We need a small two-wheeled robot car, sold as a kit, that pupils of ten and up build and then program. Schools buy it, run it for years and repair it themselves, so a broken piece must come off and be replaced on its own. Two pupils should build it in one 45-minute lesson with a single screwdriver that comes in the box, with no solder and no glue. It's a cheap product. Plan on 3,000 a year.

The controller is the first-generation micro:bit, because the lessons are written for it. It measures 51.6 x 42 x 1.6 mm. Its five plated 4 mm holes lie 6.8 mm above the lower edge, at 0, 11.43 and 21.59 mm each side of the middle. Pupils sitting at the desk must see its lights and reach its two buttons, and its USB lead must plug in with the car built. The car drives on desks and paper at 0.15 m/s or more on fresh cells, and pulls a pen of up to 20 g, 8 to 10 mm thick, to draw its path. A program that jumps from full forward to full reverse mustn't leave it lying on its nose. Built, it should fit a 100 mm cube and weigh no more than 160 g with cells. The cells must be ones that any shop sells, and a set should last a lesson of driving. A child must be able to change them without taking the frame apart, with a pull of 10 N at most, yet the car mustn't come apart when somebody picks it up by the top.

We're a sheet-cutting shop that also assembles circuit boards. We have no moulding machine, so any mould has to be small and earn its keep at this volume. Packing is two people at a bench, so keep our own assembly short.

**Design reasoning**

**What the lesson asks of the car**

The loads are small: 160 g at most, plus a 20 g pen. The hard parts are children's hands, a cheap build and a hard reversal. Everything the pupil does must be a snap, a plug or one of a few screws. The 100 mm cube and the 51.6 mm controller fix the scale.

**A controller that faces the pupils**

Laid flat, the controller would show its lights to the ceiling, with the cells buried underneath. I stand it up. It is screwed to an expansion board, 51.7 mm wide and 65 mm high over its ears, with the cells on the back. The board leans 15° toward the tail. The frame itself sits 7.6° tail down, so the lights tilt back about 23° from upright.

An edge socket for the controller would have to be wider than 51.6 mm, and the clear width between the sides is 52.6 mm. The car needs at most three signals, 3 V and ground. Five tapped brass posts at the plated holes carry those and hold the controller too. They are 8 mm high: the controller's cell socket hangs 5.45 mm behind it and the header tails stand 1.4 mm off the board, which leaves 1.15 mm.

**Cells and weight**

Three AAA cells give 4.5 V, which suits small servos directly. Three AA cells weigh about 69 g against 34.5 g, and would take the 145 g car to about 180 g. A lithium cell needs a charger and isn't sold in every shop.

**Driving, and not lying on the nose**

Common yellow gearmotors weigh about 30 g each and need a driver circuit. Two 9 g endless servos take their pulse straight from the controller. At 4.5 V they turn at 620°/s, so a 16.5 mm wheel gives 10.8 rad/s x 16.5 mm = 0.18 m/s. Below a 14 mm radius the speed target is lost.

Torque is ample. The wheels carry about 0.81 N together. At a friction of 0.4 they slip at 0.81 x 0.4 x 16.5 / 2 = 2.7 N mm each, against 40 rated. On a desk the servos can't stall unless a wheel jams. The servo's own plain bearing carries the wheel, whose middle overhangs the collar by 6 mm.

A 12 mm ball castor behind the axle is the third support. The servo's output lies 5.3 mm off the middle of its case, and I put that end forward. The weight then falls about 17 mm behind the axle and 35 mm above the floor. If the tail lifts, the nose of the side plates touches down after 32° of pitch, before the balance point at atan(17/18.5) = 43°, so the car drops back. With the output at the rear, the weight would fall only about 7 mm behind the axle, and the car could stay on its nose.

**A frame from one sheet**

A moulded shell needs large tools for 3,000 cars. Plywood would splinter in thin snap fingers, and metal sheet would lie close to bare header pins. I use 3 mm frosted PETG, laser-cut: two sides, a base, a front and a back plate. The wheels come from the same sheet. Acrylic can crack in a fall from a desk, and its splinters can cut a child; PETG bends where acrylic splinters. Before release, a trial cut must show that the slits beside the snap fingers don't melt shut and that the fingers, softer than acrylic ones, grip.

The base has four plain tabs. The front and back plates hold the frame shut with two barbed fingers at each end. Each finger is 1.2 mm wide and 13.7 mm long and bends 0.4 mm to pass its slot. The strain is 1.5 x 1.2 x 0.4 / 11.8² = 0.5%, well under what PETG springs back from. A land 0.35 mm behind each finger stops it from bending much further. To open the frame, the pupil takes the wheels off and pinches the finger ends, which stand 2.2 mm outside the plate.

**A board that lifts out but doesn't fall out**

The board's lower ear stands in a slot in the base, and its edges run in a clip on each side plate. This spring stays bent for years: acrylic would crack and PETG would slowly lose its grip, so the clip is the one piece that needs a mould: small, in acetal, 6,000 a year. Its jaws are 0.6 mm closer than the board is thick. I estimate that the pair holds about 4.6 N, against 0.8 N for the frame hanging from it, and lets go at 8 N at most. After about 19 mm of lift the board is free, with the cells in the hand and the servo plugs still on.

**The pen**

A pen on the axle would draw the truest corners. The servos leave 15.8 mm between them, but the board stands right above. So the base ends in a fork whose prongs splay 14° each, and pens of 8 to 10 mm wedge between them. A rubber band through two slots in the back plate pulls the pen in.

**Wiring and supply**

Each servo's 250 mm lead leaves forward, turns back between the servos, rises through an 18.4 mm hole in the base and lies coiled behind the cells. The coil pays out when the board is lifted.

A 1.5 A resettable fuse covers two stalled servos at 0.6 A each. A transistor blocks reversed cells, and one slide switch cuts both drives and the regulator. The fuses, transistors and regulator aren't drawn in the model. Servos, horns, castor, cell holder, switches, headers and screws are all bought.

**Who builds what**

We solder the board, rivet the cell holder to it, snap in the clips, screw the horns to the wheels and the castor to the base. The pupil then:

1. screws the controller on (five screws) and puts in the cells;
2. screws a servo into each side (two screws each);
3. lays the left side down, adds base, front and back, and snaps the right side on;
4. fits the wheels, one screw each;
5. draws the leads up, plugs them in and slides the board down.

That makes eleven screws.

**Check against the brief**

- 100 mm cube: met, at about 84 wide, 87 long and 84 high.
- 160 g: likely, but not shown. I estimate 145 g: about 45 g of sheet, 34.5 g of cells and 66 g of all else. The first car must be weighed.
- 0.15 m/s on fresh cells: met by the servo's rated speed, 0.18.
- Pen: met for thickness. If the fork carried all 20 g, about 62 mm behind the axle, the wheels would lose 0.2 x (62 / 39.5 - 1) = 0.11 N of their 0.81. At a friction of 0.4 the rest still pushes with 0.28 N, more than the pen's whole weight of 0.2 N, so the car should pull it. The castor's drag isn't counted in this, so it is to be tested. The band pulls about 16 mm above the fork, so the pen may lean; how well it draws is to be tested. If it draws badly, the band's slots must come lower.
- Reversal: the geometry brings the car back. At a friction of 0.4 the wheels slip before the tail lifts, which takes 17/35 = 0.49; to be tested on surfaces with more grip.
- Lights, buttons and USB: met. The USB socket's middle has 6.7 mm to the board behind it, and a usual plug needs about 4.
- A lesson per set: 2 W at 4.5 V is 0.44 A, or 0.33 Ah in 45 minutes. AAA cells should give that; to be tested.
- Cell change and lifting: to be tested, also with aged clips. My estimates, 8 N to pull and 4.6 N to hold, would meet both.
- One lesson, one screwdriver: to be tested. The wheels' hub screws take a PH0, but M2.5 pan heads have the next larger recess, and M3 countersunk heads usually do too, so a plain PH0 driver may slip in nine of the eleven screws. The driver in the box therefore has a reversible blade, PH0 at one end and PH1 at the other; it costs a little more. The pupil turns the blade round once, before fitting the wheels. Its 4 mm hexagon is 4.6 mm over the corners and enters the wheel's 6.4 mm bore.
- Single pieces replaceable: met for plates, servos and controller. A wheel is changed together with its horn, because the kit's driver is too big for the 1.2 mm screws between them. A worn post or switch means a new board or a soldering iron. A question to the buyer: may the soldered board with its cell holder, and the wheel with its horn, each count as one spare piece?
- Years of use: not shown; servos and snap fingers need an endurance test.
- Cells from any shop: met, three AAA.
- 3,000 a year: 12 cars on each of 250 working days, which suits laser-cut sheet. Whether the one small mould earns its keep at 6,000 clips isn't worked out.
- Short assembly at our bench: two clips, six screws and two rivets a car, besides the soldering. The time is to be tested.
- Cheap: not costed. Parts, cutting, mould and bench time must be priced before release.

Trade-offs I accept:

- The side plates clear the floor by only 2.8 mm.
- There are no encoders, so straight lines drift.
- Sheet thicker than 3.3 mm won't enter the slots and must be sorted out.

Still open:

- The pen runs about 60 mm behind the axle, so a turn on the spot draws an arc of that radius, not a corner. The buyer must say whether that will do; if not, the pen must move to the axle.
- The headers aren't keyed. A small fuse guards a plug set one pin too high, but nothing stops one from being turned round, which puts the servo's ground on the controller's pulse pin. They need a keyed shroud, which isn't in the model yet.

design.py (build123d, millimetres) builds the pieces and their assembly, and ends with product, the parts list, where each made piece names the folder of its shop programs. Its other words: bodies: what moves as one, the first standing still; joins: how the copies of a body hold; joints: a tree, each at 0 in the pose drawn; holds_by: the pair that keeps a setting, or hand, or load; stops: copies that meet at the end of a range; couples: gears, screws, belts and cables; rolls: how it runs on the floor; cables: drawn only; order: each copy with the way it comes from, and how far; show: about six seconds of the product at work; along: threaded on before the wire is fixed; beside: lies by the product; yearly: how many are made in a year; spec: the ratings, loads, sizes and flows of such a product; drives: what moves each axis; tools: tool points with their payload. Part 1 of 2:

FILE: design.py
"""Two-wheeled classroom car: PETG frame, two endless micro servos, ball castor, expansion board and controller."""
import math

from build123d import *


# Frame. Its sizes run from the middle of the axle: x across, y along the side plates' straight foot to the tail, z up.
SHEET = 3
SLOT_PLAY = 0.3
SLOT_W = SHEET + SLOT_PLAY
INSIDE = 26.3  # middle to a side plate's inner face

# Side plate
FOOT = (18.5, -11)  # rear end of the straight foot
RIM_ARCS = [(36, 98), (16, 75), (53, 46), (65, 36)]  # radius and sweep, from the foot over the back to the nose
WINDOW_L, WINDOW_W = 23, 12.6
LUG_HOLE = 2.7
FRONT_SLOT, FRONT_LEAN = (-13.5, 6.9), 18
BACK_SLOT = (44.5, 21.5)

# Base plate
BASE_Z = WINDOW_W / 2  # underside, just over the servos
BASE_FRONT, BASE_REAR = -7.5, 51
BASE_CORNER = 1.5
TAB_L, TAB_YS = 10, (3.5, 41)
TAB_LEAD = 0.4  # lead-in
EAR_SLOT_Y, EAR_SLOT = 0.2, (7.4, 3)
LEAD_HOLE_Y, LEAD_HOLE = 22.7, 18.4
PRONG_W, PRONG_SPLAY, PRONG_L = 6, 14, 16
PRONG_TIP = (8.3, 61.5)  # centre of the round end
CROTCH_R = 2.5
SCREW_HOLE = 2.2  # for the 2 mm tapping screws

# Front and back plates
FRONT_W, BACK_W, CROSS_CORNER = 21, 26, 4
EYE_D, EYE_X = 4.3, 4.8
BAND_SLOT, BAND_X = (3, 6), 8.2
NOTCH = (14, 3.2)
BACK_TAB_DROP = 2.4  # the back plate's tabs lie below its middle
SNAP_W, SNAP_OUT, SNAP_IN = 10.5, 5.2, 8.5
FINGER, SLIT = 1.2, 1
STOP_GAP, STOP_L = 0.35, 1  # a land on the tongue backs each finger where the slot bears on it, and takes edgewise loads
BARB, BARB_LAND, BARB_TIP = 0.55, 0.4, 0.2
SNAP_PLAY = 0.3

# Board clip: the peg on each side plate. It grips the board's edge, and lets the board slide up and out for a change of cells.
CLIP_L, CLIP_W, CLIP_Y = 7.8, 5, 16  # its height, its width, and its place up the board's edge
CLIP_WALL, CLIP_SLIT = 1.4, 1  # the peg is a hairpin spring behind the board
CLIP_BEAD = (0.9, 0.5)  # where the spring's bead begins, and its height
CLIP_PINCH = 0.3  # how far the board pushes each jaw back
CLIP_LIP = 1.9  # in front of the board, and short enough for the outer post to pass
CLIP_STOP = (0.35, 0.7)  # height and width of the ledge that the board's edge runs on
CLIP_LEAD = (0.6, 1)  # the mouth's flare and its depth
CLIP_HEAD, CLIP_BARB = 0.8, 0.45  # it snaps in from outside, and the board then keeps its barbs spread
SOCKET_PLAY, SOCKET_CORNER = 0.2, 0.3

# Wheel
WHEEL_R, WHEEL_TEETH = 16.5, 24
TOOTH_ROOT_R, TOOTH_APEX_R, TOOTH_FILLET = 14.3, 17, 0.5
CUTOUT_IN, CUTOUT_OUT, SPOKE_W, CUTOUT_CORNER = 7, 11.6, 4, 0.8
WHEEL_BORE = 6.4
WHEEL_SCREW_R = 13
WHEEL_PILOT = 0.95  # drilled for the 1.2 mm tapping screws

# Servo, 9 g class. z runs along the output from the lugs' underside; the case's longer end is at -x.
CASE_L, CASE_W, CASE_WALL, CASE_CORNER, SEAM = 22.6, 12.2, 0.8, 0.6, 0.15
CASE_X = -5.3
CASE_BOTTOM, CAP_TOP, DECK, CASE_TOP, COLLAR_TOP = -15.9, -12, 1.4, 6.8, 10.8
COLLAR_D, TOWER_D = 11.8, 5.8
LUGS_L, LUG_T, LUG_PITCH, LUG_SLIT = 32.6, 2.5, 28, 1.1
BUSH_D, BUSH_FLANGE = 3.3, (3.9, 0.5)  # M2.5 inserts, which come fitted in the lugs
CASE_SCREW_GRID, CASE_SCREW_D, CASE_SCREW_L, CASE_SCREW_HEAD = (20, 9.6), 1.1, 19, (1.9, 0.6)
SPLINE_D, SPLINE_ROOT, SPLINE_TEETH, SPLINE_TOP, SPLINE_L = 4.8, 4.3, 21, 13.8, 2.8
OUTPUT_PILOT = (1.5, 5)

# The servo's gears, motor, potentiometer and driver board
STAGES = [(0.2, 9, 47), (0.25, 10, 38), (0.3, 8, 32), (0.4, 7, 23)]  # module, pinion, wheel
STAGE_Z = [(1.5, 2.6), (2.8, 4.1), (4.3, 5.9), (6.1, 9.8)]  # lower and upper face of each stage's wheel
GEAR_SHIFT, GEAR_ADDENDUM, GEAR_BACKLASH = 0.5, 0.9, 0.15  # in modules
PIN_X = -STAGES[3][0] * sum(STAGES[3][1:]) / 2
MOTOR_X = PIN_X - STAGES[0][0] * sum(STAGES[0][1:]) / 2
PIN_D, RUN_PLAY, END_PLAY = 1.2, 0.08, 0.1
MOTOR_D, MOTOR_FLATS, MOTOR_L, MOTOR_NOSE, MOTOR_SHAFT, ARMATURE = 10, 8, 12, 4, 1, (6, 7.5)
MOTOR_TAG_Y = 3
POT_D, POT_H = 9, 4.5
DRIVER = (11, 8.6, 0.8)
DRIVER_X = -1
WIRE_D, MOTOR_WIRE_D = 1.1, 0.6
LEAD_Z = CAP_TOP - WIRE_D / 2
LEAD_PADS, LEAD_PAD_PITCH = (4.2, 2.1), 2  # x of the middle and outer solder pads

# Horn and plug
HORN_HUB, HORN_Z, HORN_H, HORN_T = 7, 11.3, 4, 1.5
HORN_TIP_X, HORN_TIP_R = 13.5, 2.1
HORN_FLOOR, HORN_RECESS, HORN_PILOT = 0.8, 4.4, (6.2, 0.8)
HORN_HOLE, HORN_HOLES = 1.3, (5.5, 8, 10.5, WHEEL_SCREW_R)
HORN_STEPS = 3  # spline teeth by which a horn is set off the servo's length
PLUG, PLUG_WALL = (2.54, 7.8, 14), 0.8
SLEEVE, SLEEVE_GRIP, SLEEVE_TOP, CRIMP_L = 1.6, 0.6, 12, 2.5  # the plug's contacts

# Castor, 12 mm ball
CASTOR_Y, BALL_D, BALL_DROP, BALL_PLAY = 40.5, 12, 11.5, 0.2
CUP_D, CLAW_OVER, CLAW_GAP, CUP_RIM = 15, 2.6, 5.6, 7.5
CASTOR_EAR_X, CASTOR_EAR_D, CASTOR_EAR_H = 9.5, 5, 5.5
TAPPING_PILOT = 1.5

# Expansion board. x across, y up from the lower edge, z out of the front from the back face.
PCB = 1.6
BOARD_W, BOARD_H, BOARD_CORNER = 51.7, 53.4, 2.5
BOARD_LEAN = 15  # toward the tail
EAR_W, EAR_REACH, EAR_FILLET = 6.2, 2.7, 1
BOARD_HOLE, CORNER_HOLE_X, CORNER_HOLE_Y = 3.2, 23, 50.3
RING_XS, RING_Y = (-21.59, -11.43, 0, 11.43, 21.59), 6.8  # micro:bit ring pads: P0, P1, P2, 3V, GND
POST_D, POST_H, POST_THREAD, POST_PITCH = 5, 8, 3, 0.5  # high enough for the controller's cell socket to clear the headers' tails
SPIGOT_D, SPIGOT_L, POST_HOLE, POST_CHAMFER = 4.2, 1.4, 4.3, 0.2  # soldered into the board
PITCH, HEADER_PIN, HEADER_HOLE, HEADER_OUT, HEADER_TAIL = 2.54, 0.64, 1, 6, 3  # 2.54 mm header for JR servo plugs
HEADER_X, HEADER_Y, HEADER_PINS = 20.5, 31.7, 9
SWITCH_X, SWITCH_Y, SWITCH_BODY = 13.3, 50.6, (9, 3.6, 3.4)
SWITCH_PITCH, SWITCH_LEG, SWITCH_TRAVEL, LEVER, LEVER_OUT = 2.5, 1.6, 2, 1.5, 2
SWITCH_NOTCH, SWITCH_CLAW = (0.9, 0.7, 0.3), (0.7, 1.2, 0.15)  # the steel frame's corner notches, and its claws over the ends
RIVET_D, RIVET_WALL, RIVET_HEAD, RIVET_SET = 3, 0.5, 4.5, 4.8  # DIN 7340; they only hold the cell holder, and carry no current

# Holder for three AAA cells (IEC R03)
HOLDER_Y, HOLDER = 26.2, (36, 52, 12.5)
HOLDER_FLOOR, HOLDER_END, HOLDER_SIDE, RIB = 2.2, 1.5, 1, (0.7, 3)
CELL_D, CELL_L, CELL_PITCH, CELL_NUB = 10.3, 44.3, 11.5, (3.7, 1.2)
CELL_Z = HOLDER_FLOOR + CELL_D / 2
CELL_BED, LIP_H, LIP_L, LIP_Y = 10.8, 3, 5, 16.5  # the lips reach over each cell's middle
RIVET_SEAT, RIVET_RECESS = 1.4, 6  # the rivets' flanges lie sunk under the outer cells
STRIP, CONTACT_W = 0.3, 8
CONTACT_Y = HOLDER[1] / 2 - HOLDER_END - STRIP
TAG_X, TAG_W, TAG_L, TAG_HOLE = 6.2, 0.8, 2.4, 1.1  # each end contact is one piece with its solder pin
TAG_Y = CONTACT_Y + STRIP / 2
SPRING_WIRE, SPRING_RS, SPRING_TURNS, SPRING_PRESS = 0.5, (3.2, 1.8), 3.5, 0.3

# Controller (micro:bit, first generation), seen from the front, from its lower edge
CTRL_W, CTRL_H, CTRL_CORNER = 51.6, 42, 3
GOLD, RING_HOLE, RING_PAD = 0.05, 4, 5.4
EDGE_PITCH, EDGE_H, EDGE_GAP = 1.27, 5.4, 0.25
EDGE_WIDTHS = [1, 4, *[1] * 4, 4, *[1] * 5, 4, *[1] * 5, 4, *[1] * 4, 4, 1]
LAMP_PITCH, LAMP_Y, LAMP = 4, 20, (0.9, 1.8, 0.7)  # on the front
BUTTON_X, BUTTON_Y = 20.3, 20.8  # on the front
SIDE_HOLE, SIDE_HOLE_X = 1, 24.4  # beside each button
RESET_AT, STATUS_LAMP_AT = (-9.7, 38.7), (-5.1, 38.2)
BUTTON, BUTTON_LEG, PLUNGER = (6.2, 6.2, 3.2), (0.7, 1.6, 0.4), (3.4, 1)
USB, USB_Y = (7.5, 5.4, 2.6), 40.5  # micro USB B
USB_WALL, USB_LIP, USB_TAB = 0.3, (5.6, 0.6, 35), (0.7, 1.2)  # the shell, its flared lip (width, length, angle) and its solder tabs
CELL_SOCKET, CELL_SOCKET_AT = (7.9, 6, 5.5), (-19.6, 39)  # JST PH, two pins at 2 mm
SOCKET_CHEEK = (0.7, 1.6, 3.2)  # one on each side of its pins
CHIPS = [(15.2, 30.6, 6), (-14.1, 28.2, 5), (22, 16.7, 2), (22, 12.5, 2)]  # radio processor, USB interface, compass, accelerometer
SOLDER_RIM = (0.3, 0.2)  # round the two large chips
CRYSTALS = [(23.8, 33), (-21, 27)]
PASSIVE = (0.5, 1, 0.5)
PASSIVE_ROWS = [(16.8, 35.5, 8), (14, 24.5, 3), (14, 22, 3), (5.5, 31, 3), (5.5, 28.5, 3), (-2, 35, 3), (-14.5, 18, 4), (15, 12, 3),
                (22, 24.5, 1), (20, 26, 1), (12.5, 26, 1), (19, 11.5, 1), (19, 17.5, 1), (-11.5, 24.5, 1), (-19, 29.5, 2), (-16, 23.5, 2)]  # x, y, count
PASSIVES_ACROSS = [(20.5, 33.5), (20.5, 32), (23.8, 35.2), (23.8, 30.8), (24, 14.5), (24, 13), (24, 11.5), (-5.5, 34.5), (-7.7, 34.2), (-10.4, 34.2), (-20.5, 24.7)]
TEST_PAD_D, SUPPLY_PAD = 1.2, (3, 1.2)
TEST_PADS = [(6.5, 40.5), (8, 38), (5.2, 38), (8, 35.5), (5.2, 35.5), (2.5, 33), (-4, 32), (10.5, 22.5), (5.5, 20), *[(-10 - 2.5 * k, 20) for k in range(5)],
             (-23, 30.3), (-23.2, 25.2), (-18.1, 25.3), (-23, 17.6), (-20.4, 12.6), (-23, 12.6)]
SUPPLY_PADS = [(-24.8, 27.2), (-24.8, 16.4)]

# Countersunk screw: thread, length, head diameter, head's land
POST_SCREW = (3, 6, 5.2, 0.2)

# Pan-head screws: thread, length, head diameter, head's height
LUG_SCREW = (2.5, 6, 5, 2.1)
HUB_SCREW = (2, 5, 3.8, 1.66)
CASTOR_SCREW = (2, 8, 3.8, 1.66)
WHEEL_SCREW = (1.2, 4, 2.3, 1)

# Screwdriver
BLADE_FLATS, BLADE_L, BLADE_IN = 4, 49, 26  # a hexagon, which pulls out of the handle and turns round
BLADE_POINT, BLADE_POINT_DS = 9, (3, 3.8)  # length of each point; diameters of PH0 and PH1
HANDLE_D, HANDLE_L, HANDLE_FLUTES = 12, 55, 6
HANDLE_LIE = 5.8  # height of its axis when it lies on two ribs
HANDLE_COLLAR, HANDLE_NECK, GRIP_FROM, GRIP_TO = 10.5, 8.6, 16, 46

# The frame sits tail down, on the tangent that wheels and ball share.
BALL_Z = BASE_Z - BALL_DROP
TILT = math.degrees(math.asin((WHEEL_R - BALL_D / 2) / math.hypot(CASTOR_Y, BALL_Z)) + math.atan2(BALL_Z, CASTOR_Y))
# The board's ear passes through the middle of its slot, and the holder's lower edge stands on the base.
SIN_LEAN, COS_LEAN = math.sin(math.radians(BOARD_LEAN)), math.cos(math.radians(BOARD_LEAN))
BOARD_Z = BASE_Z + SHEET + HOLDER[2] * SIN_LEAN - (HOLDER_Y - HOLDER[1] / 2) * COS_LEAN
BOARD_Y = EAR_SLOT_Y + (BOARD_Z - BASE_Z - SHEET / 2) * SIN_LEAN / COS_LEAN + PCB / 2 / COS_LEAN
CLIP_FRONT, CLIP_BACK = -PCB - CLIP_WALL, CLIP_BEAD[1] - CLIP_PINCH + 2 * CLIP_WALL + CLIP_SLIT  # its legs' outer faces, from the board's back
CLIP_AT = (BOARD_Y + CLIP_Y * SIN_LEAN + (CLIP_FRONT + CLIP_BACK) / 2 * COS_LEAN, BOARD_Z + CLIP_Y * COS_LEAN - (CLIP_FRONT + CLIP_BACK) / 2 * SIN_LEAN)
LUG_XS = (CASE_X - LUG_PITCH / 2, CASE_X + LUG_PITCH / 2)
# Each servo lies in its window with the output forward, so that the weight falls well behind the axle
WINDOW_Y, LUG_YS = -CASE_X, [-x for x in LUG_XS]

UP = (Align.CENTER, Align.CENTER, Align.MIN)
DOWN = (Align.CENTER, Align.CENTER, Align.MAX)


def polar(radius, degrees):
    return Vector(radius, 0).rotate(Axis.Z, degrees)


# ---------------------------------------------------------------- frame

def side_sketch():
    with BuildSketch() as side:
        with BuildLine():
            at, heading = Vector(FOOT), 0
            for radius, sweep_angle in RIM_ARCS:
                at = JernArc(at, polar(1, heading), radius, sweep_angle) @ 1
                heading += sweep_angle
            nose_r = (at.Y - FOOT[1]) / (1 - math.cos(math.radians(heading)))
            nose = JernArc(at, polar(1, heading), nose_r, 360 - heading)
            Line(nose @ 1, FOOT)
        make_face()
        with Locations((WINDOW_Y, 0)):
            Rectangle(WINDOW_L, WINDOW_W, mode=Mode.SUBTRACT)
        with Locations(*[(y, BASE_Z + SHEET / 2) for y in TAB_YS]):
            Rectangle(TAB_L + SLOT_PLAY, SLOT_W, mode=Mode.SUBTRACT)
        for at, lean in ((FRONT_SLOT, FRONT_LEAN), (BACK_SLOT, 0)):
            with Locations(at):
                Rectangle(SLOT_W, SNAP_W + SLOT_PLAY, rotation=-lean, mode=Mode.SUBTRACT)
        with Locations(CLIP_AT):
            RectangleRounded(CLIP_BACK - CLIP_FRONT + SOCKET_PLAY, CLIP_W + SOCKET_PLAY, SOCKET_CORNER, rotation=-BOARD_LEAN, mode=Mode.SUBTRACT)
    return side.sketch


def make_left_side_plate():
    with BuildPart() as plate:
        extrude(side_sketch(), amount=SHEET)
        with Locations(*[(y, 0, SHEET) for y in LUG_YS]):
            Hole(LUG_HOLE / 2)
    return plate.part


def make_right_side_plate():
    left = make_left_side_plate()
    with BuildPart() as plate:
        add(left)
        mirror(about=Plane.YZ, mode=Mode.REPLACE)
    return plate.part


def make_base_plate():
    tab_x, rear_corner = INSIDE + SHEET, TAB_YS[1] + TAB_L / 2
    with BuildPart() as plate:
        with BuildSketch() as outline:
            with BuildLine():
                Polyline((-INSIDE, rear_corner), (-INSIDE, BASE_FRONT), (INSIDE, BASE_FRONT), (INSIDE, rear_corner))
                ThreePointArc((INSIDE, rear_corner), (0, BASE_REAR), (-INSIDE, rear_corner))
            make_face()
            fillet(outline.vertices().group_by(Axis.Y)[0], BASE_CORNER)
            with Locations(*[(0, y) for y in TAB_YS]):
                Rectangle(2 * tab_x, TAB_L)
            chamfer([v for v in outline.vertices() if abs(v.X) > tab_x - 0.01], TAB_LEAD)
            for side in (1, -1):  # the pen's fork
                tip = Vector(side * PRONG_TIP[0], PRONG_TIP[1])
                SlotCenterPoint(tip - polar(PRONG_L / 2, 90 - side * PRONG_SPLAY), tip, PRONG_W)
            fillet([v for v in outline.vertices() if 0 < abs(v.X) < PRONG_W / 2 + 1 and abs(v.Y - BASE_REAR) < 1], CROTCH_R)
            with Locations((0, EAR_SLOT_Y)):
                Rectangle(*EAR_SLOT, mode=Mode.SUBTRACT)
            with Locations((0, LEAD_HOLE_Y)):
                Circle(LEAD_HOLE / 2, mode=Mode.SUBTRACT)
            with Locations((CASTOR_EAR_X, CASTOR_Y), (-CASTOR_EAR_X, CASTOR_Y)):
                Circle(SCREW_HOLE / 2, mode=Mode.SUBTRACT)
        extrude(amount=SHEET)
    return plate.part


def cross_sketch(width, middle):
    """A cross plate with a tongue and two barbed fingers at each end; the tabs lie on the x axis."""
    edge, catch, tip = SNAP_W / 2, INSIDE + SHEET + SNAP_PLAY, INSIDE + SNAP_OUT
    with BuildSketch() as cross:
        with Locations((0, middle)):
            RectangleRounded(2 * INSIDE, width, CROSS_CORNER)
        with BuildLine():
            Polyline((0, edge), (catch, edge), (catch, edge + BARB), (catch + BARB_LAND, edge + BARB), (tip, edge - BARB_TIP), (tip, 0))
            mirror(about=Plane.XZ)
            mirror(about=Plane.YZ)
        make_face()
        for end in (1, -1):
            root = end * (INSIDE - SNAP_IN + SLIT / 2)
            for side in (1, -1):
                inner, outer = side * (edge - FINGER - SLIT / 2), side * (edge + SLIT / 2)
                with Locations(((root + end * tip) / 2, inner)):
                    SlotCenterToCenter(tip - abs(root), SLIT, mode=Mode.SUBTRACT)
                with Locations(((root + end * (INSIDE + 1)) / 2, outer)):
                    SlotCenterToCenter(INSIDE + 1 - abs(root), SLIT, mode=Mode.SUBTRACT)
        tongue, land = edge - FINGER - SLIT, edge - FINGER - STOP_GAP
        for end in (1, -1):
            with Locations((end * INSIDE, 0)):
                Polygon((STOP_L, tongue), (STOP_L / 2, land), (-STOP_L / 2, land), (-STOP_L, tongue),
                        (-STOP_L, -tongue), (-STOP_L / 2, -land), (STOP_L / 2, -land), (STOP_L, -tongue), align=None)
    return cross.sketch


def make_front_plate():
    blank = cross_sketch(FRONT_W, 0)
    with BuildPart() as plate:
        with BuildSketch():
            add(blank)
            with Locations((EYE_X, 0), (-EYE_X, 0)):
                Circle(EYE_D / 2, mode=Mode.SUBTRACT)
        extrude(amount=SHEET)
    return plate.part


def make_back_plate():
    blank = cross_sketch(BACK_W, BACK_TAB_DROP)
    with BuildPart() as plate:
        with BuildSketch():
            add(blank)
            with Locations((BAND_X, BACK_TAB_DROP), (-BAND_X, BACK_TAB_DROP)):  # for the band that holds a pen
                Rectangle(*BAND_SLOT, mode=Mode.SUBTRACT)
            with Locations((0, BACK_TAB_DROP - BACK_W / 2)):
                Rectangle(*NOTCH, align=(Align.CENTER, Align.MIN), mode=Mode.SUBTRACT)
        extrude(amount=SHEET)
    return plate.part


def make_board_clip():
    """x runs inward from the side plate's inner face, y backward from the board's back face. Drawn free, with its jaws closer than the board is thick."""
    head, jaw, bead_x = -SHEET - SNAP_PLAY, CLIP_BEAD[1] - CLIP_PINCH, CLIP_BEAD[0]
    lip, throat = CLIP_PINCH - PCB, PCB / 2 - CLIP_PINCH
    bend_r = CLIP_WALL + CLIP_SLIT / 2
    bend = (CLIP_L - bend_r, CLIP_BACK - bend_r)
    with BuildPart() as clip:
        with BuildSketch() as profile:
            with Locations((head, (CLIP_FRONT + CLIP_BACK) / 2)):
                Rectangle(CLIP_WALL, CLIP_BACK - CLIP_FRONT + 2 * CLIP_HEAD, align=(Align.MAX, Align.CENTER))
            # front leg, with its barb, the lip and the ledge
            Polygon((head, CLIP_FRONT), (0, CLIP_FRONT), (0, CLIP_FRONT - CLIP_BARB), (BARB_LAND, CLIP_FRONT - CLIP_BARB), (CLIP_LIP, CLIP_FRONT + BARB_TIP),
                    (CLIP_LIP, lip), (CLIP_STOP[0], lip), (CLIP_STOP[0], CLIP_STOP[1] - PCB), (-CLIP_STOP[0], CLIP_STOP[1] - PCB), (-CLIP_WALL, -PCB), (head, -PCB), align=None)
            # back leg, with its barb
            Polygon((head, CLIP_BACK - CLIP_WALL), (bend[0], CLIP_BACK - CLIP_WALL), (bend[0], CLIP_BACK), (CLIP_LIP, CLIP_BACK),
                    (BARB_LAND, CLIP_BACK + CLIP_BARB), (0, CLIP_BACK + CLIP_BARB), (0, CLIP_BACK), (head, CLIP_BACK), align=None)
            # the spring's free leg, with the bead opposite the lip
            Polygon((bead_x, -CLIP_PINCH), (CLIP_LIP, -CLIP_PINCH), (CLIP_LIP + CLIP_WALL, jaw), (bend[0], jaw), (bend[0], jaw + CLIP_WALL), (bead_x, jaw + CLIP_WALL), align=None)
            with Locations(bend):
                Circle(bend_r)
            with Locations(((bend[0] + bead_x) / 2, bend[1])):
                SlotCenterToCenter(bend[0] - bead_x, CLIP_SLIT, mode=Mode.SUBTRACT)
            fillet([v for v in profile.vertices() if abs(v.X - head) < 0.01 and CLIP_FRONT + 0.01 < v.Y < CLIP_BACK - 0.01], CLIP_WALL / 2)
            fillet(profile.vertices().group_by(Axis.X)[0], CLIP_WALL / 2)
        extrude(amount=CLIP_W / 2, both=True)
        with BuildSketch(Plane.YZ.offset(CLIP_STOP[0])):  # lead-in for the board, at both ends
            with Locations((-PCB / 2, 0)), PolarLocations(CLIP_W / 2, 2, start_angle=90):
                Polygon((0, throat + CLIP_LEAD[0]), (-CLIP_LEAD[1], throat), (-CLIP_LEAD[1], -throat), (0, -throat - CLIP_LEAD[0]), align=None)
        extrude(amount=CLIP_L, mode=Mode.SUBTRACT)
    return clip.part


def make_wheel():
    with BuildPart() as wheel:
        with BuildSketch() as disc:
            Polygon(*[polar(TOOTH_ROOT_R if k % 2 else TOOTH_APEX_R, k * 180 / WHEEL_TEETH) for k in range(2 * WHEEL_TEETH)], align=None)
            fillet([v for v in disc.vertices() if Vector(v).length < WHEEL_R], TOOTH_FILLET)
            Circle(WHEEL_R, mode=Mode.INTERSECT)
            Circle(WHEEL_BORE / 2, mode=Mode.SUBTRACT)
        extrude(amount=SHEET)
        with PolarLocations(WHEEL_SCREW_R, 2):
            Hole(WHEEL_PILOT / 2)
        with BuildSketch() as cutouts:
            Circle(CUTOUT_OUT)
            Circle(CUTOUT_IN, mode=Mode.SUBTRACT)
            with PolarLocations(0, 2, angular_range=180):
                Rectangle(2 * WHEEL_R, SPOKE_W, mode=Mode.SUBTRACT)
            fillet(cutouts.vertices(), CUTOUT_CORNER)
        extrude(amount=SHEET, mode=Mode.SUBTRACT)
    return wheel.part


# ---------------------------------------------------------------- expansion board and what is fixed to it

HEADER_YS = [HEADER_Y + (k - (HEADER_PINS - 1) / 2) * PITCH for k in range(HEADER_PINS)]
BOARD_HOLES = [(0, -EAR_REACH), (0, BOARD_H + EAR_REACH), (-CORNER_HOLE_X, CORNER_HOLE_Y), (CORNER_HOLE_X, CORNER_HOLE_Y)]


def board_sketch():
    with BuildSketch() as outline:
        with Locations((0, BOARD_H / 2)):
            RectangleRounded(BOARD_W, BOARD_H, BOARD_CORNER)
            SlotCenterToCenter(BOARD_H + 2 * EAR_REACH, EAR_W, rotation=90)
        fillet([v for v in outline.vertices() if abs(v.X) < EAR_W and -0.01 < v.Y < BOARD_H + 0.01], EAR_FILLET)
    return outline.sketch


def make_expansion_board():
    with BuildPart() as board:
        extrude(board_sketch(), amount=PCB)
        with Locations(*BOARD_HOLES, (CELL_PITCH, HOLDER_Y), (-CELL_PITCH, HOLDER_Y)):
            Hole(BOARD_HOLE / 2)
        with Locations(*[(side * TAG_X, HOLDER_Y + side * TAG_Y) for side in (1, -1)]):
            Hole(TAG_HOLE / 2)
        with Locations(*[(x, RING_Y) for x in RING_XS]):
            Hole(POST_HOLE / 2)
        with Locations(*[(x, y) for x in (-HEADER_X, HEADER_X) for y in HEADER_YS]):
            Hole(HEADER_HOLE / 2)
    return board.part


def make_contact_post():
    with BuildPart() as post:
        Cylinder(POST_D / 2, POST_H, align=UP)
        Cylinder(SPIGOT_D / 2, SPIGOT_L, align=DOWN)
        levels = post.edges().filter_by(GeomType.CIRCLE).group_by(Axis.Z)
        chamfer(levels[0] + levels[-1], POST_CHAMFER)
        with Locations((0, 0, POST_H)):
            CounterSinkHole(POST_THREAD / 2, POST_THREAD / 2 + 0.1, counter_sink_angle=90)
    return post.part


def make_header_pin():
    with BuildPart() as pin:
        with Locations((0, 0, -HEADER_TAIL)):
            Box(HEADER_PIN, HEADER_PIN, HEADER_TAIL + PITCH + HEADER_OUT, align=UP)
        levels = pin.edges().group_by(Axis.Z)
        chamfer(levels[0] + levels[-1], HEADER_PIN / 4)
    return pin.part


def make_header_bar():
    with BuildPart() as bar:
        with BuildSketch():
            Rectangle(PITCH, HEADER_PINS * PITCH)
            with GridLocations(PITCH, PITCH, 2, HEADER_PINS - 1):
                Rectangle(PITCH / 5, PITCH / 5, rotation=45, mode=Mode.SUBTRACT)
            with GridLocations(0, PITCH, 1, HEADER_PINS):
                Rectangle(HEADER_PIN, HEADER_PIN, mode=Mode.SUBTRACT)
        extrude(amount=PITCH)
    return bar.part


def make_switch_body():
    length, width, height = SWITCH_BODY
    with BuildPart() as body:
        Box(length, width, height, align=UP)
        with Locations((0, -(width + SWITCH_LEG) / 2)), GridLocations(SWITCH_PITCH, 0, 3, 1):
            Box(0.6, SWITCH_LEG, 0.3, align=UP)
        with GridLocations(length, width - 1, 2, 2):  # the frame's solder tabs
            Box(1.2, 0.7, 0.3, align=UP)
        with Locations((0, 0, height)):
            with GridLocations(length - 2 * SWITCH_NOTCH[0], width - SWITCH_NOTCH[1], 2, 2):
                Box(*SWITCH_NOTCH, align=DOWN, mode=Mode.SUBTRACT)
            with GridLocations(length - SWITCH_CLAW[0], 0, 2, 1):
                Box(*SWITCH_CLAW, align=UP)
        with Locations((0, width / 2, height / 2)):
            Box(LEVER + SWITCH_TRAVEL, 2, LEVER + END_PLAY, mode=Mode.SUBTRACT)
        with Locations((0, 0, height / 2)):  # the slider's room
            Box(2 * LEVER + SWITCH_TRAVEL, width - 1.5, LEVER + 1, mode=Mode.SUBTRACT)
    return body.part


def make_switch_lever():
    """Drawn at the +x end of its travel."""
    with BuildPart() as lever:
        with Locations((SWITCH_TRAVEL / 2, 0, SWITCH_BODY[2] / 2)):
            Box(2 * LEVER, SWITCH_BODY[1] - 1.5 - END_PLAY, LEVER + 1 - END_PLAY)
            Box(LEVER, SWITCH_BODY[1] / 2 + LEVER_OUT, LEVER, align=(Align.CENTER, Align.MIN, Align.CENTER))
    return lever.part


def make_cell_holder():
    width, length, height = HOLDER
    with BuildPart() as tray:
        with BuildSketch():
            RectangleRounded(width, length, 1)
        extrude(amount=height)
        with Locations((0, 0, HOLDER_FLOOR)):
            Box(width - 2 * HOLDER_SIDE, length - 2 * HOLDER_END, height, align=UP, mode=Mode.SUBTRACT)
            with GridLocations(CELL_PITCH, 0, 2, 1):
                Box(RIB[0], 2 * CONTACT_Y - 2, RIB[1], align=UP)
        with BuildSketch(*[Plane.XZ.offset(y) for y in (LIP_Y, -LIP_Y)]) as lips:
            with Locations((0, CELL_Z)):
                Rectangle(width - HOLDER_SIDE, 2 * LIP_H)
                with GridLocations(CELL_PITCH, 0, 3, 1):
                    Circle(CELL_BED / 2, mode=Mode.SUBTRACT)
            chamfer([v for v in lips.vertices() if v.Y > CELL_Z and abs(v.X) < CELL_PITCH + CELL_BED / 2], 0.6)
        extrude(amount=LIP_L / 2, both=True)
        with Locations((0, 0, CELL_Z)):  # room for fingers
            Box(2 * width, length / 2, height, align=UP, mode=Mode.SUBTRACT)
        with Locations((-TAG_X, TAG_Y), (TAG_X, -TAG_Y)):  # slits for the solder pins
            Box(TAG_W, STRIP, HOLDER_FLOOR, align=UP, mode=Mode.SUBTRACT)
        with Locations((0, 0, HOLDER_FLOOR)), GridLocations(2 * CELL_PITCH, 0, 2, 1):
            CounterBoreHole(BOARD_HOLE / 2, RIVET_RECESS / 2, HOLDER_FLOOR - RIVET_SEAT)
    return tray.part


def make_holder_terminal():
    """End contact of an outer cell, with a foot on the holder's floor and a pin through the board."""
    with BuildPart() as terminal:
        with Locations((-CELL_PITCH, TAG_Y, CELL_Z)):
            Box(CONTACT_W, STRIP, CONTACT_W)
        with Locations((-(CELL_PITCH + TAG_X) / 2, TAG_Y, HOLDER_FLOOR)):
            Box(CELL_PITCH - TAG_X + TAG_W, STRIP, CONTACT_W / 4, align=UP)
        with Locations((-TAG_X, TAG_Y, -TAG_L)):
            Box(TAG_W, STRIP, TAG_L + HOLDER_FLOOR, align=UP)
        chamfer(terminal.edges().filter_by(Axis.Y).group_by(Axis.Z)[0], TAG_W / 4)
    return terminal.part


def make_holder_link():
    with BuildPart() as link:
        with Locations((CELL_PITCH / 2, CONTACT_Y + STRIP / 2, CELL_Z)):
            Box(CELL_PITCH + CONTACT_W, STRIP, CONTACT_W)
    return link.part


def make_holder_spring():
    """A conical coil at its fitted length, in half turns."""
    height, halves = 2 * CONTACT_Y - CELL_L + SPRING_PRESS - SPRING_WIRE, round(2 * SPRING_TURNS)
    ends = [Vector((-1) ** k * (SPRING_RS[0] + (SPRING_RS[1] - SPRING_RS[0]) * k / halves), 0, SPRING_WIRE / 2 + height * k / halves) for k in range(halves + 1)]
    with BuildPart() as spring:
        with BuildLine() as coil:
            for k in range(halves):
                TangentArc(ends[k], ends[k + 1], tangent=(0, (-1) ** k, 0))
        with BuildSketch(Plane(ends[0], z_dir=(0, 1, 0))):
            Circle(SPRING_WIRE / 2)
        sweep(path=coil.wire())
    return spring.part


def make_rivet():
    """As set: the flange lies in the holder's recess, and the tube's end is rolled over on the board's front."""
    grip, bore = RIVET_SEAT + PCB, RIVET_D / 2 - RIVET_WALL
    curl = (RIVET_SET / 2 - bore) / 2
    with BuildPart() as rivet:
        with BuildSketch(Plane.XZ) as section:
            with Locations((bore + curl, -grip)):
                Circle(curl)
                Circle(curl - RIVET_WALL, mode=Mode.SUBTRACT)
                Rectangle(2 * curl, curl, align=(Align.CENTER, Align.MIN), mode=Mode.SUBTRACT)
            Polygon((bore, -grip), (RIVET_D / 2, -grip), (RIVET_D / 2, 0), (RIVET_HEAD / 2, 0), (RIVET_HEAD / 2, RIVET_WALL), (bore, RIVET_WALL), align=None)
            fillet(section.vertices().group_by(Axis.Y)[-1], 0.3)
        revolve(axis=Axis.Z)
    return rivet.part


def make_cell():
    with BuildPart() as cell:
        Cylinder(CELL_D / 2, CELL_L - CELL_NUB[1], align=UP)
        fillet(cell.edges().filter_by(GeomType.CIRCLE), 0.5)
        Cylinder(CELL_NUB[0] / 2, CELL_L, align=UP)
    return cell.part


# ---------------------------------------------------------------- controller

def controller_sketch():
    with BuildSketch() as outline:
        RectangleRounded(CTRL_W, CTRL_H, CTRL_CORNER, align=(Align.CENTER, Align.MIN))
    return outline.sketch


def make_controller_board():
    outline = controller_sketch()
    with BuildPart() as board:
        with BuildSketch(Plane.XY.offset(GOLD)):
            add(outline)
            with Locations(*[(x, RING_Y) for x in RING_XS]):
                Circle(RING_HOLE / 2 + GOLD, mode=Mode.SUBTRACT)
            with Locations((SIDE_HOLE_X, BUTTON_Y), (-SIDE_HOLE_X, BUTTON_Y)):
                Circle(SIDE_HOLE / 2, mode=Mode.SUBTRACT)
        extrude(amount=PCB - 2 * GOLD)
    return board.part


def make_controller_contacts():
    outline, rings = controller_sketch(), [(x, RING_Y) for x in RING_XS]
    with BuildPart() as contacts:
        with BuildSketch(Plane.XY, Plane.XY.offset(PCB - GOLD)):
            for k, width in enumerate(EDGE_WIDTHS):
                with Locations(((sum(EDGE_WIDTHS[:k]) + width / 2 - sum(EDGE_WIDTHS) / 2) * EDGE_PITCH, 0)):
                    Rectangle(width * EDGE_PITCH - EDGE_GAP, EDGE_H, align=(Align.CENTER, Align.MIN))
            with Locations(*rings):
                Circle(RING_PAD / 2)
            add(outline, mode=Mode.INTERSECT)
        extrude(amount=GOLD)
        with Locations(*rings):
            Cylinder(RING_HOLE / 2 + GOLD, PCB, align=UP)
            Hole(RING_HOLE / 2)
        with BuildSketch():
            with Locations(*TEST_PADS):
                Circle(TEST_PAD_D / 2)
            with Locations(*SUPPLY_PADS):
                SlotOverall(*SUPPLY_PAD, rotation=90)
        extrude(amount=GOLD)
    return contacts.part


def make_controller_chips():
    with BuildPart() as chips:
        for x, y, side in CHIPS:
            with Locations((x, y, GOLD)):
                Box(side, side, 0.9, align=DOWN)
    return chips.part


def make_controller_passives():
    with BuildPart() as passives:
        with Locations(*[(x, y, GOLD) for x, y in CRYSTALS]):
            Box(2, 2.5, 0.6, align=DOWN)
        for x, y, count in PASSIVE_ROWS:
            with Locations((x, y, GOLD)), GridLocations(1.5, 0, count, 1):
                Box(*PASSIVE, align=DOWN)
        with Locations(*[(x, y, GOLD) for x, y in PASSIVES_ACROSS]):
            Box(*PASSIVE, rotation=(0, 0, 90), align=DOWN)
        with BuildSketch(Plane.XY.offset(GOLD)):
            for x, y, side in CHIPS[:2]:
                with Locations((x, y)):
                    RectangleRounded(side + 2 * SOLDER_RIM[0], side + 2 * SOLDER_RIM[0], SOLDER_RIM[0])
                    Rectangle(side, side, mode=Mode.SUBTRACT)
        extrude(amount=-SOLDER_RIM[1])
    return passives.part


def make_controller_lamps():
    with BuildPart() as lamps:
        with Locations((0, LAMP_Y, PCB - GOLD)), GridLocations(LAMP_PITCH, LAMP_PITCH, 5, 5):
            Box(*LAMP, align=UP)
        with Locations((*STATUS_LAMP_AT, GOLD)):
            Box(*LAMP, align=DOWN)
    return lamps.part


def make_button_frame():
    with BuildPart() as frame:
        with BuildSketch():
            RectangleRounded(*BUTTON[:2], 0.4)
        extrude(amount=BUTTON[2])
        with GridLocations(4.5, BUTTON[1], 2, 2):
            Box(*BUTTON_LEG, align=UP)
        with Locations((0, 0, BUTTON[2])):
            Hole(PLUNGER[0] / 2, PLUNGER[1])
            with GridLocations(4.4, 4.4, 2, 2):
                Cylinder(0.45, 0.25, align=UP)
    return frame.part


def make_button_plunger():
    with BuildPart() as plunger:
        with Locations((0, 0, BUTTON[2])):
            Cylinder(PLUNGER[0] / 2, 2 * PLUNGER[1])
        fillet(plunger.edges().sort_by(Axis.Z)[-1], 0.3)
    return plunger.part


def make_usb_socket():
    width, depth, height = USB
    with BuildPart() as socket:
        Box(*USB, align=UP)
        chamfer(socket.edges().filter_by(Axis.Y).group_by(Axis.Z)[0], 0.8)
        fillet(socket.edges().filter_by(Axis.Y).group_by(Axis.Z)[-1], 0.5)
        offset(amount=-USB_WALL, openings=socket.faces().sort_by(Axis.Y)[-1])
        with Locations(Location((0, depth / 2, height - USB_WALL), (USB_LIP[2], 0, 0))):
            Box(*USB_LIP[:2], USB_WALL, align=(Align.CENTER, Align.MIN, Align.MIN))
        with Locations((0, -USB_TAB[1])), GridLocations(width, 2 * USB_TAB[1], 2, 2):
            Box(*USB_TAB, height / 2, align=UP)
        with Locations((0, -depth / 2, height)), GridLocations(width / 2, 0, 2, 1):  # notches beside the folded back
            Box(USB_TAB[1], 4 * USB_WALL, 2 * USB_WALL, mode=Mode.SUBTRACT)
        with Locations((0, -0.6, height - 1)):  # tongue
            Box(5, depth - 1.4, 0.6)
        with Locations((0, 0.8, height)), GridLocations(4.8, 0, 2, 1):  # latch windows
            Box(0.7, 1, 0.7, mode=Mode.SUBTRACT)
    return socket.part


def make_cell_socket():
    width, depth, height = CELL_SOCKET
    with BuildPart() as socket:
        Box(*CELL_SOCKET, align=UP)
        with Locations((0, -(depth + SOCKET_CHEEK[1]) / 2)), GridLocations(width - SOCKET_CHEEK[0], 0, 2, 1):
            Box(*SOCKET_CHEEK, align=UP)
        with Locations((0, 0.6, 1)):
            Box(width - 1.8, depth, height - 1.6, align=UP, mode=Mode.SUBTRACT)
        with Locations((0, 0.6, height)), GridLocations(4, 0, 2, 1):
            Box(0.8, depth / 2, 2, mode=Mode.SUBTRACT)
        with GridLocations(2, 0, 2, 1):
            with Locations((0, -0.6, height / 2)):
                Box(0.5, depth - 1.4, 0.5)
            with Locations((0, -depth / 2 - 1, 0)):
                Box(0.5, 2.6, 0.6, align=UP)
    return socket.part


# ---------------------------------------------------------------- servo (one bought unit)

CASE_SCREWS = [(CASE_X + i * CASE_SCREW_GRID[0] / 2, j * CASE_SCREW_GRID[1] / 2) for i in (1, -1) for j in (1, -1)]
MOTOR_BOTTOM, MOTOR_TOP = CAP_TOP, CAP_TOP + MOTOR_L


def case_sketch():
    with BuildSketch() as outline:
        with Locations((CASE_X, 0)):
            RectangleRounded(CASE_L, CASE_W, CASE_CORNER)
    return outline.sketch


def room_sketch():
    """The case's inside, which leaves a post in each corner for the screws."""
    with BuildSketch() as room:
        with Locations((CASE_X, 0)):
            RectangleRounded(CASE_L - 2 * CASE_WALL, CASE_W - 2 * CASE_WALL, 4.5)
    return room.sketch


def can_sketch(play=0):
    with BuildSketch() as can:
        Circle(MOTOR_D / 2 + play)
        Rectangle(MOTOR_FLATS + 2 * play, 2 * MOTOR_D, mode=Mode.INTERSECT)
    return can.sketch


def gear_sketch(module, teeth, shift, first_tooth):
    """Spur teeth of 20 degrees; each flank is the arc through three points of its involute."""
    pressure = math.radians(20)
    base, tip, root = (module * r for r in (teeth / 2 * math.cos(pressure), teeth / 2 + shift + GEAR_ADDENDUM, teeth / 2 + shift - 1.25))
    start = max(base, root + 0.1 * module)

    def half_width(radius):
        roll = math.acos(base / radius)
        return math.degrees((math.pi / 2 + 2 * shift * math.tan(pressure) - GEAR_BACKLASH / 2) / teeth + math.tan(pressure) - pressure - math.tan(roll) + roll)

    near, far = ([polar(r, side * half_width(r)) for r in (start, (start + tip) / 2, tip)] for side in (-1, 1))
    with BuildSketch() as tooth:
        with BuildLine():
            ThreePointArc(*near)
            Line(near[2], far[2])
            ThreePointArc(*far)
            Polyline(far[0], far[0] * (0.9 * root / start), near[0] * (0.9 * root / start), near[0])
        make_face()
    with BuildSketch() as gear:
        Circle(root)
        with PolarLocations(0, teeth, start_angle=first_tooth):
            add(tooth.sketch)
    return gear.sketch


def spline_sketch():
    with BuildSketch() as spline:
        Polygon(*[polar((SPLINE_ROOT if k % 2 else SPLINE_D) / 2, k * 180 / SPLINE_TEETH) for k in range(2 * SPLINE_TEETH)], align=None)
    return spline.sketch


def make_servo_cover():
    outline, room, roof = case_sketch(), room_sketch(), STAGE_Z[3][1] + END_PLAY
    with BuildPart() as cover:
        extrude(outline, amount=CASE_TOP)
        fillet(cover.edges().group_by(Axis.Z)[-1], CASE_CORNER / 2)
        with BuildSketch():
            with Locations((CASE_X, 0)):
                RectangleRounded(LUGS_L, CASE_W, CASE_CORNER)
            with Locations(*[(x, 0) for x in LUG_XS]):
                Circle(BUSH_D / 2, mode=Mode.SUBTRACT)
            with Locations((CASE_X, 0)), GridLocations(LUGS_L, 0, 2, 1):
                Rectangle(LUGS_L - LUG_PITCH, LUG_SLIT, mode=Mode.SUBTRACT)
        extrude(amount=LUG_T)
        with BuildSketch(Plane.XY.offset(CASE_TOP - CASE_WALL)):
            Circle(COLLAR_D / 2)
            with Locations((PIN_X, 0)):
                Circle(TOWER_D / 2)
        extrude(amount=COLLAR_TOP - CASE_TOP + CASE_WALL)
        fillet(cover.edges().group_by(Axis.Z)[-1], CASE_CORNER / 2)
        extrude(room, amount=CASE_TOP - CASE_WALL, mode=Mode.SUBTRACT)
        Cylinder(COLLAR_D / 2 - CASE_WALL, roof, align=UP, mode=Mode.SUBTRACT)
        Hole((SPLINE_D + RUN_PLAY) / 2)
        with Locations((PIN_X, 0)):
            Cylinder(TOWER_D / 2 - 0.7, roof, align=UP, mode=Mode.SUBTRACT)
            Cylinder(PIN_D / 2, COLLAR_TOP - 0.3, align=UP, mode=Mode.SUBTRACT)
        with Locations(*CASE_SCREWS):
            Cylinder(CASE_SCREW_D / 2, CASE_TOP - 2, align=UP, mode=Mode.SUBTRACT)
    return cover.part


def make_servo_case():
    outline, room, can = case_sketch(), room_sketch(), can_sketch()
    with BuildPart() as case:
        extrude(outline, amount=CAP_TOP)
        chamfer(case.edges().group_by(Axis.Z)[0] + case.edges().group_by(Axis.Z)[-1], SEAM)
        extrude(room, amount=DECK)  # the gears' deck, which centres the cover
        with BuildSketch(Plane.XY.offset(MOTOR_TOP)):
            with Locations((MOTOR_X, 0)):
                add(can)
            Circle(POT_D / 2)
        extrude(amount=CAP_TOP - MOTOR_TOP, mode=Mode.SUBTRACT)
        with BuildSketch(Plane.XY.offset(-CASE_WALL)):
            with Locations((DRIVER_X, 0)):
                RectangleRounded(DRIVER[0] + 0.6, CASE_W - 2 * CASE_WALL, 2.5)
        extrude(amount=CAP_TOP, mode=Mode.SUBTRACT)
        with Locations((MOTOR_X, 0)):
            Hole(MOTOR_NOSE / 2)
        with Locations((0, 0), (PIN_X, 0)):
            Hole(PIN_D / 2)
        with Locations(*CASE_SCREWS):
            Hole(CASE_SCREW_D / 2)
    return case.part


def make_servo_cap():
    outline, room = case_sketch(), room_sketch()
    with BuildPart() as cap:
        with BuildSketch(Plane.XY.offset(CASE_BOTTOM)):
            add(outline)
        extrude(amount=CAP_TOP - CASE_BOTTOM)
        chamfer(cap.edges().group_by(Axis.Z)[0] + cap.edges().group_by(Axis.Z)[-1], SEAM)
        with BuildSketch(Plane.XY.offset(CAP_TOP)):
            add(room)
        extrude(amount=CASE_BOTTOM + CASE_WALL - CAP_TOP, mode=Mode.SUBTRACT)
        with Locations((CASE_X + CASE_L / 2, 0, CAP_TOP)):  # the lead's way out
            Box(4, 3 * WIRE_D + 0.3, WIRE_D + END_PLAY, align=DOWN, mode=Mode.SUBTRACT)
        with Locations(*[Location((x, y, CASE_BOTTOM), (180, 0, 0)) for x, y in CASE_SCREWS]):
            CounterBoreHole(CASE_SCREW_D / 2, CASE_SCREW_HEAD[0] / 2 + 0.05, CASE_SCREW_HEAD[1])
    return cap.part


def make_servo_case_screws():
    head_d, head_h = CASE_SCREW_HEAD
    with BuildPart() as screws:
        with Locations(*[(x, y, CASE_BOTTOM) for x, y in CASE_SCREWS]):
            Cylinder(head_d / 2, head_h, align=UP)
            Cylinder(CASE_SCREW_D / 2, head_h + CASE_SCREW_L, align=UP)
            with PolarLocations(0, 2, angular_range=180):
                Box(1.2, 0.3, head_h, mode=Mode.SUBTRACT)
    return screws.part


def make_servo_bushes():
    with BuildPart() as bushes:
        with Locations(*[(x, 0) for x in LUG_XS]):
            Cylinder(BUSH_D / 2, LUG_T, align=UP)
            Cylinder(BUSH_FLANGE[0] / 2, BUSH_FLANGE[1], align=DOWN)
            Hole(LUG_SCREW[0] / 2)
    return bushes.part


def make_servo_motor():
    can = can_sketch()
    with BuildPart() as motor:
        with BuildSketch(Plane.XY.offset(MOTOR_BOTTOM)):
            add(can)
        extrude(amount=MOTOR_L)
        with Locations((0, 0, MOTOR_BOTTOM - 1)):
            Cylinder(MOTOR_NOSE / 2, DECK - MOTOR_BOTTOM + 1, align=UP)
        with Locations((0, 0, MOTOR_BOTTOM)), GridLocations(0, 2 * MOTOR_TAG_Y, 1, 2):
            Box(0.3, 1.2, 1.8, align=DOWN)
        with Locations((0, 0, MOTOR_TOP - 1)):
            Cylinder(ARMATURE[0] / 2 + 0.2, ARMATURE[1] + 2 * END_PLAY, align=DOWN, mode=Mode.SUBTRACT)
        with Locations((0, 0, MOTOR_BOTTOM)):
            Cylinder((MOTOR_SHAFT + RUN_PLAY) / 2, 2 * MOTOR_L, align=UP, mode=Mode.SUBTRACT)
    return motor.part


def make_servo_rotor():
    pinion = gear_sketch(*STAGES[0][:2], GEAR_SHIFT, 0)
    low, high = STAGE_Z[0]
    with BuildPart() as rotor:
        with Locations((0, 0, MOTOR_BOTTOM + END_PLAY)):
            Cylinder(MOTOR_SHAFT / 2, high - MOTOR_BOTTOM - END_PLAY, align=UP)
        with Locations((0, 0, MOTOR_TOP - 1 - END_PLAY)):
            Cylinder(ARMATURE[0] / 2, ARMATURE[1], align=DOWN)
        with BuildSketch(Plane.XY.offset(low)):
            add(pinion)
        extrude(amount=high - low)
    return rotor.part


def compound_gear(stage):
    """The wheel of one stage with the pinion of the next; a gap faces its driver and a tooth its follower."""
    (module, _, teeth), (next_module, next_teeth, _) = STAGES[stage:stage + 2]
    (low, high), top = STAGE_Z[stage], STAGE_Z[stage + 1][1] + END_PLAY
    wheel = gear_sketch(module, teeth, -GEAR_SHIFT, 180 / teeth + (0 if stage == 2 else 180))
    pinion = gear_sketch(next_module, next_teeth, GEAR_SHIFT, 180 if stage == 1 else 0)
    with BuildPart() as gear:
        with BuildSketch(Plane.XY.offset(low)):
            add(wheel)
        extrude(amount=high - low)
        with BuildSketch(Plane.XY.offset(high)):
            add(pinion)
        extrude(amount=min(top, STAGE_Z[3][1]) - high)
        if stage == 1:  # a hub keeps it clear of the first wheel
            with Locations((0, 0, DECK + END_PLAY)):
                Cylinder(1, low - DECK, align=UP)
        Hole((PIN_D + RUN_PLAY) / 2)
    return gear.part


def make_servo_first_gear():
    return compound_gear(0)


def make_servo_second_gear():
    return compound_gear(1)


def make_servo_third_gear():
    return compound_gear(2)


def make_servo_output():
    module, _, teeth = STAGES[3]
    (low, high), wheel, spline = STAGE_Z[3], gear_sketch(module, teeth, -GEAR_SHIFT, 180 + 180 / teeth), spline_sketch()
    with BuildPart() as output:
        with BuildSketch(Plane.XY.offset(low)):
            add(wheel)
        extrude(amount=high - low)
        with Locations((0, 0, high)):
            Cylinder(SPLINE_D / 2, SPLINE_TOP - SPLINE_L - high, align=UP)
        with BuildSketch(Plane.XY.offset(SPLINE_TOP)):
            add(spline)
        extrude(amount=-SPLINE_L)
        with Locations((0, 0, SPLINE_TOP)):
            Hole(OUTPUT_PILOT[0] / 2, OUTPUT_PILOT[1])
        with Locations((0, 0, low)):
            Cylinder((PIN_D + RUN_PLAY) / 2, 2.2, align=UP, mode=Mode.SUBTRACT)
    return output.part


def make_servo_pins():
    with BuildPart() as pins:
        with Locations((0, 0, MOTOR_TOP)):
            Cylinder(PIN_D / 2, STAGE_Z[3][0] + 2 - MOTOR_TOP, align=UP)
        with Locations((PIN_X, 0, -CASE_WALL)):
            Cylinder(PIN_D / 2, COLLAR_TOP - 0.3 + CASE_WALL, align=UP)
    return pins.part

def make_servo_potentiometer():
    with BuildPart() as pot:
        with Locations((0, 0, MOTOR_TOP)):
            Cylinder(POT_D / 2, POT_H, align=DOWN)
            with Locations((2.5, 0)), GridLocations(0, 2.5, 1, 3):
                Box(0.3, 0.8, MOTOR_TOP - CAP_TOP - DRIVER[2], align=DOWN)
    return pot.part


def make_servo_driver():
    with BuildPart() as driver:
        with BuildSketch(Plane.XY.offset(CAP_TOP)):
            with Locations((DRIVER_X, 0)):
                RectangleRounded(*DRIVER[:2], 1.5)
        extrude(amount=DRIVER[2])
        with Locations((DRIVER_X, 0, CAP_TOP)):
            Box(5, 4, 1.2, align=DOWN)  # pulse decoder and motor bridge
            with GridLocations(0.65, 4.8, 7, 2):
                Box(0.3, 0.8, 0.5, align=DOWN)
    return driver.part


def make_horn():
    spline, top = spline_sketch(), HORN_Z + HORN_H
    with BuildPart() as horn:
        with BuildSketch(Plane.XY.offset(top)):
            Polygon((0, HORN_HUB / 2 - 0.3), (-HORN_TIP_X, HORN_TIP_R), (-HORN_TIP_X, -HORN_TIP_R), (0, 0.3 - HORN_HUB / 2), (HORN_TIP_X, -HORN_TIP_R), (HORN_TIP_X, HORN_TIP_R), align=None)
            with PolarLocations(HORN_TIP_X, 2):
                Circle(HORN_TIP_R)
            with Locations(*[(side * x, 0) for x in HORN_HOLES for side in (1, -1)]):
                Circle(HORN_HOLE / 2, mode=Mode.SUBTRACT)
        extrude(amount=-HORN_T)
        with Locations((0, 0, HORN_Z)):
            Cylinder(HORN_HUB / 2, HORN_H, align=UP)
        with Locations((0, 0, top)):
            Cylinder(HORN_PILOT[0] / 2, HORN_PILOT[1], align=UP)  # centres the wheel
        levels = horn.edges().group_by(Axis.Z)
        chamfer(levels[0] + levels[-1], 0.3)
        with BuildSketch(Plane.XY.offset(SPLINE_TOP)):
            add(spline)
        extrude(amount=-SPLINE_L, mode=Mode.SUBTRACT)
        with Locations((0, 0, top + HORN_PILOT[1])):
            CounterBoreHole(SCREW_HOLE / 2, HORN_RECESS / 2, top + HORN_PILOT[1] - SPLINE_TOP - HORN_FLOOR)
    return horn.part


def make_servo_plug():
    """JR plug; the two bevelled edges mark its polarity."""
    with BuildPart() as plug:
        Box(*PLUG, align=UP)
        chamfer(plug.edges().filter_by(Axis.Z).group_by(Axis.X)[0], 0.5)
        with GridLocations(0, PITCH, 1, 3):
            Box(HEADER_HOLE, HEADER_HOLE, PLUG_WALL, align=UP, mode=Mode.SUBTRACT)
            with Locations((0, 0, PLUG_WALL)):
                Box(SLEEVE, SLEEVE, PLUG[2], align=UP, mode=Mode.SUBTRACT)
            with Locations((PLUG[0] / 2, 0, 4)):  # the contacts' latch windows
                Box(SLEEVE, SLEEVE, 2.5, mode=Mode.SUBTRACT)
    return plug.part


def make_plug_contact():
    with BuildPart() as contact:
        with Locations((0, 0, PLUG_WALL)):
            Box(SLEEVE, SLEEVE, SLEEVE_TOP - PLUG_WALL, align=UP)
            Box(SLEEVE_GRIP, SLEEVE_GRIP, HEADER_OUT, align=UP, mode=Mode.SUBTRACT)
        with Locations((0, 0, SLEEVE_TOP)):
            Hole(WIRE_D / 2, CRIMP_L)
    return contact.part


# ---------------------------------------------------------------- castor, screws, screwdriver

def make_castor_holder():
    """z runs from the base plate toward the floor."""
    with BuildPart() as holder:
        Cylinder(CUP_D / 2, BALL_DROP, align=UP)
        with Locations((0, 0, BALL_DROP)):
            Sphere(CUP_D / 2)
        split(bisect_by=Plane.XY.offset(BALL_DROP + CLAW_OVER), keep=Keep.BOTTOM)
        with BuildSketch():
            SlotCenterToCenter(2 * CASTOR_EAR_X, CASTOR_EAR_D)
        extrude(amount=CASTOR_EAR_H)
        with Locations((0, 0, BALL_DROP + BALL_PLAY / 2)):
            Sphere((BALL_D + BALL_PLAY) / 2, mode=Mode.SUBTRACT)
        with Locations((0, 0, CUP_RIM)), PolarLocations(0, 2, angular_range=180):
            Box(2 * CUP_D, CLAW_GAP, BALL_D, align=UP, mode=Mode.SUBTRACT)
        with PolarLocations(CASTOR_EAR_X, 2):
            Cylinder(TAPPING_PILOT / 2, CASTOR_EAR_H, align=UP, mode=Mode.SUBTRACT)
    return holder.part


def make_castor_ball():
    with BuildPart() as ball:
        Sphere(BALL_D / 2)
    return ball.part


def cross_recess(top, across, depth):
    with BuildPart() as recess:
        with Locations((0, 0, top)):
            Cone(across / 6, across / 2, depth, align=DOWN)
        with BuildSketch(Plane.XY.offset(top)):
            with PolarLocations(0, 2, angular_range=180):
                Rectangle(across + 1, across / 4)
        extrude(amount=-depth, mode=Mode.INTERSECT)
    return recess.part


def countersunk_screw(d, length, head, land):
    recess = cross_recess(0, d, 0.5 * d)
    with BuildPart() as screw:
        with BuildSketch(Plane.XZ):
            Polygon((0, 0), (0, -length), (d / 2 - 0.3, -length), (d / 2, 0.3 - length), (d / 2, -land - (head - d) / 2), (head / 2, -land), (head / 2, 0), align=None)
        revolve(axis=Axis.Z)
        add(recess, mode=Mode.SUBTRACT)
    return screw.part


def pan_screw(d, length, head, height, pointed=True):
    recess = cross_recess(height, d, 0.55 * d)
    tip, taper = (d / 10, 0.8 * d) if pointed else (d / 2 - 0.3, 0.3)
    with BuildPart() as screw:
        with BuildSketch(Plane.XZ):
            Polygon((0, height), (0, -length), (tip, -length), (d / 2, taper - length), (d / 2, 0), (head / 2, 0), (head / 2, height), align=None)
        revolve(axis=Axis.Z)
        fillet(screw.edges().group_by(Axis.Z)[-1], 0.4 * d)
        add(recess, mode=Mode.SUBTRACT)
    return screw.part


def make_post_screw():
    return countersunk_screw(*POST_SCREW)


def make_lug_screw():
    return pan_screw(*LUG_SCREW, pointed=False)


def make_hub_screw():
    return pan_screw(*HUB_SCREW)


def make_tapping_screw():
    return pan_screw(*CASTOR_SCREW)


def make_wheel_screw():
    return pan_screw(*WHEEL_SCREW)


def make_screwdriver_handle():
    r, neck, collar = HANDLE_D / 2, HANDLE_NECK / 2, HANDLE_COLLAR / 2
    with BuildPart() as handle:
        with BuildSketch(Plane.XZ):
            with BuildLine():
                Polyline((0, HANDLE_L), (0, 0), (neck, 0))
                ThreePointArc((neck, 0), (collar, 2), (neck, 4.5))
                Polyline((neck, 4.5), (neck + 0.4, GRIP_FROM - 2), (r, GRIP_FROM), (r, GRIP_TO - 1), (r - 0.6, GRIP_TO))
                ThreePointArc((r - 0.6, GRIP_TO), (r - 1.3, HANDLE_L - 3), (0, HANDLE_L))
            make_face()
        revolve(axis=Axis.Z)
        with Locations((0, 0, GRIP_FROM - 3)), PolarLocations(r + 0.7, HANDLE_FLUTES):
            Cylinder(1.8, GRIP_TO - GRIP_FROM + 2.5, align=UP, mode=Mode.SUBTRACT)
        with BuildSketch():
            RegularPolygon(BLADE_FLATS / 2, 6, major_radius=False)
        extrude(amount=BLADE_IN, mode=Mode.SUBTRACT)
    return handle.part


def cross_point(d):
    """z runs from the point's tip to the shank."""
    tip = d / 7.5
    with BuildPart() as point:
        with BuildSketch(Plane.XZ):
            Polygon((0, BLADE_POINT), (0, 0), (tip, 0), (d / 2, d - 2 * tip), (d / 2, BLADE_POINT), align=None)
        revolve(axis=Axis.Z)
        with PolarLocations(d / 2 + 0.05, 4, start_angle=45):  # flutes
            with Locations(Rot(0, 9, 0)):
                Box(d / 2, d / 2, 2 * BLADE_POINT, rotation=(0, 0, 45), mode=Mode.SUBTRACT)
    return point.part


def make_screwdriver_blade():
    """Drawn with PH0 out and PH1 in the handle."""
    small, large = [cross_point(d) for d in BLADE_POINT_DS]
    with BuildPart() as blade:
        with BuildSketch(Plane.XY.offset(BLADE_POINT - BLADE_L)):
            RegularPolygon(BLADE_FLATS / 2, 6, major_radius=False)
        extrude(amount=BLADE_L + BLADE_IN - 2 * BLADE_POINT)
        add(Pos(0, 0, -BLADE_L) * small)
        add(Pos(0, 0, BLADE_IN) * Rot(180, 0, 0) * large)
    return blade.part


# ---------------------------------------------------------------- where everything stands

LEFT, RIGHT = 1, -1  # the car faces -y
SIDES = (LEFT, RIGHT)
FRAME = Pos(0, 0, WHEEL_R) * Rot(-TILT, 0, 0)
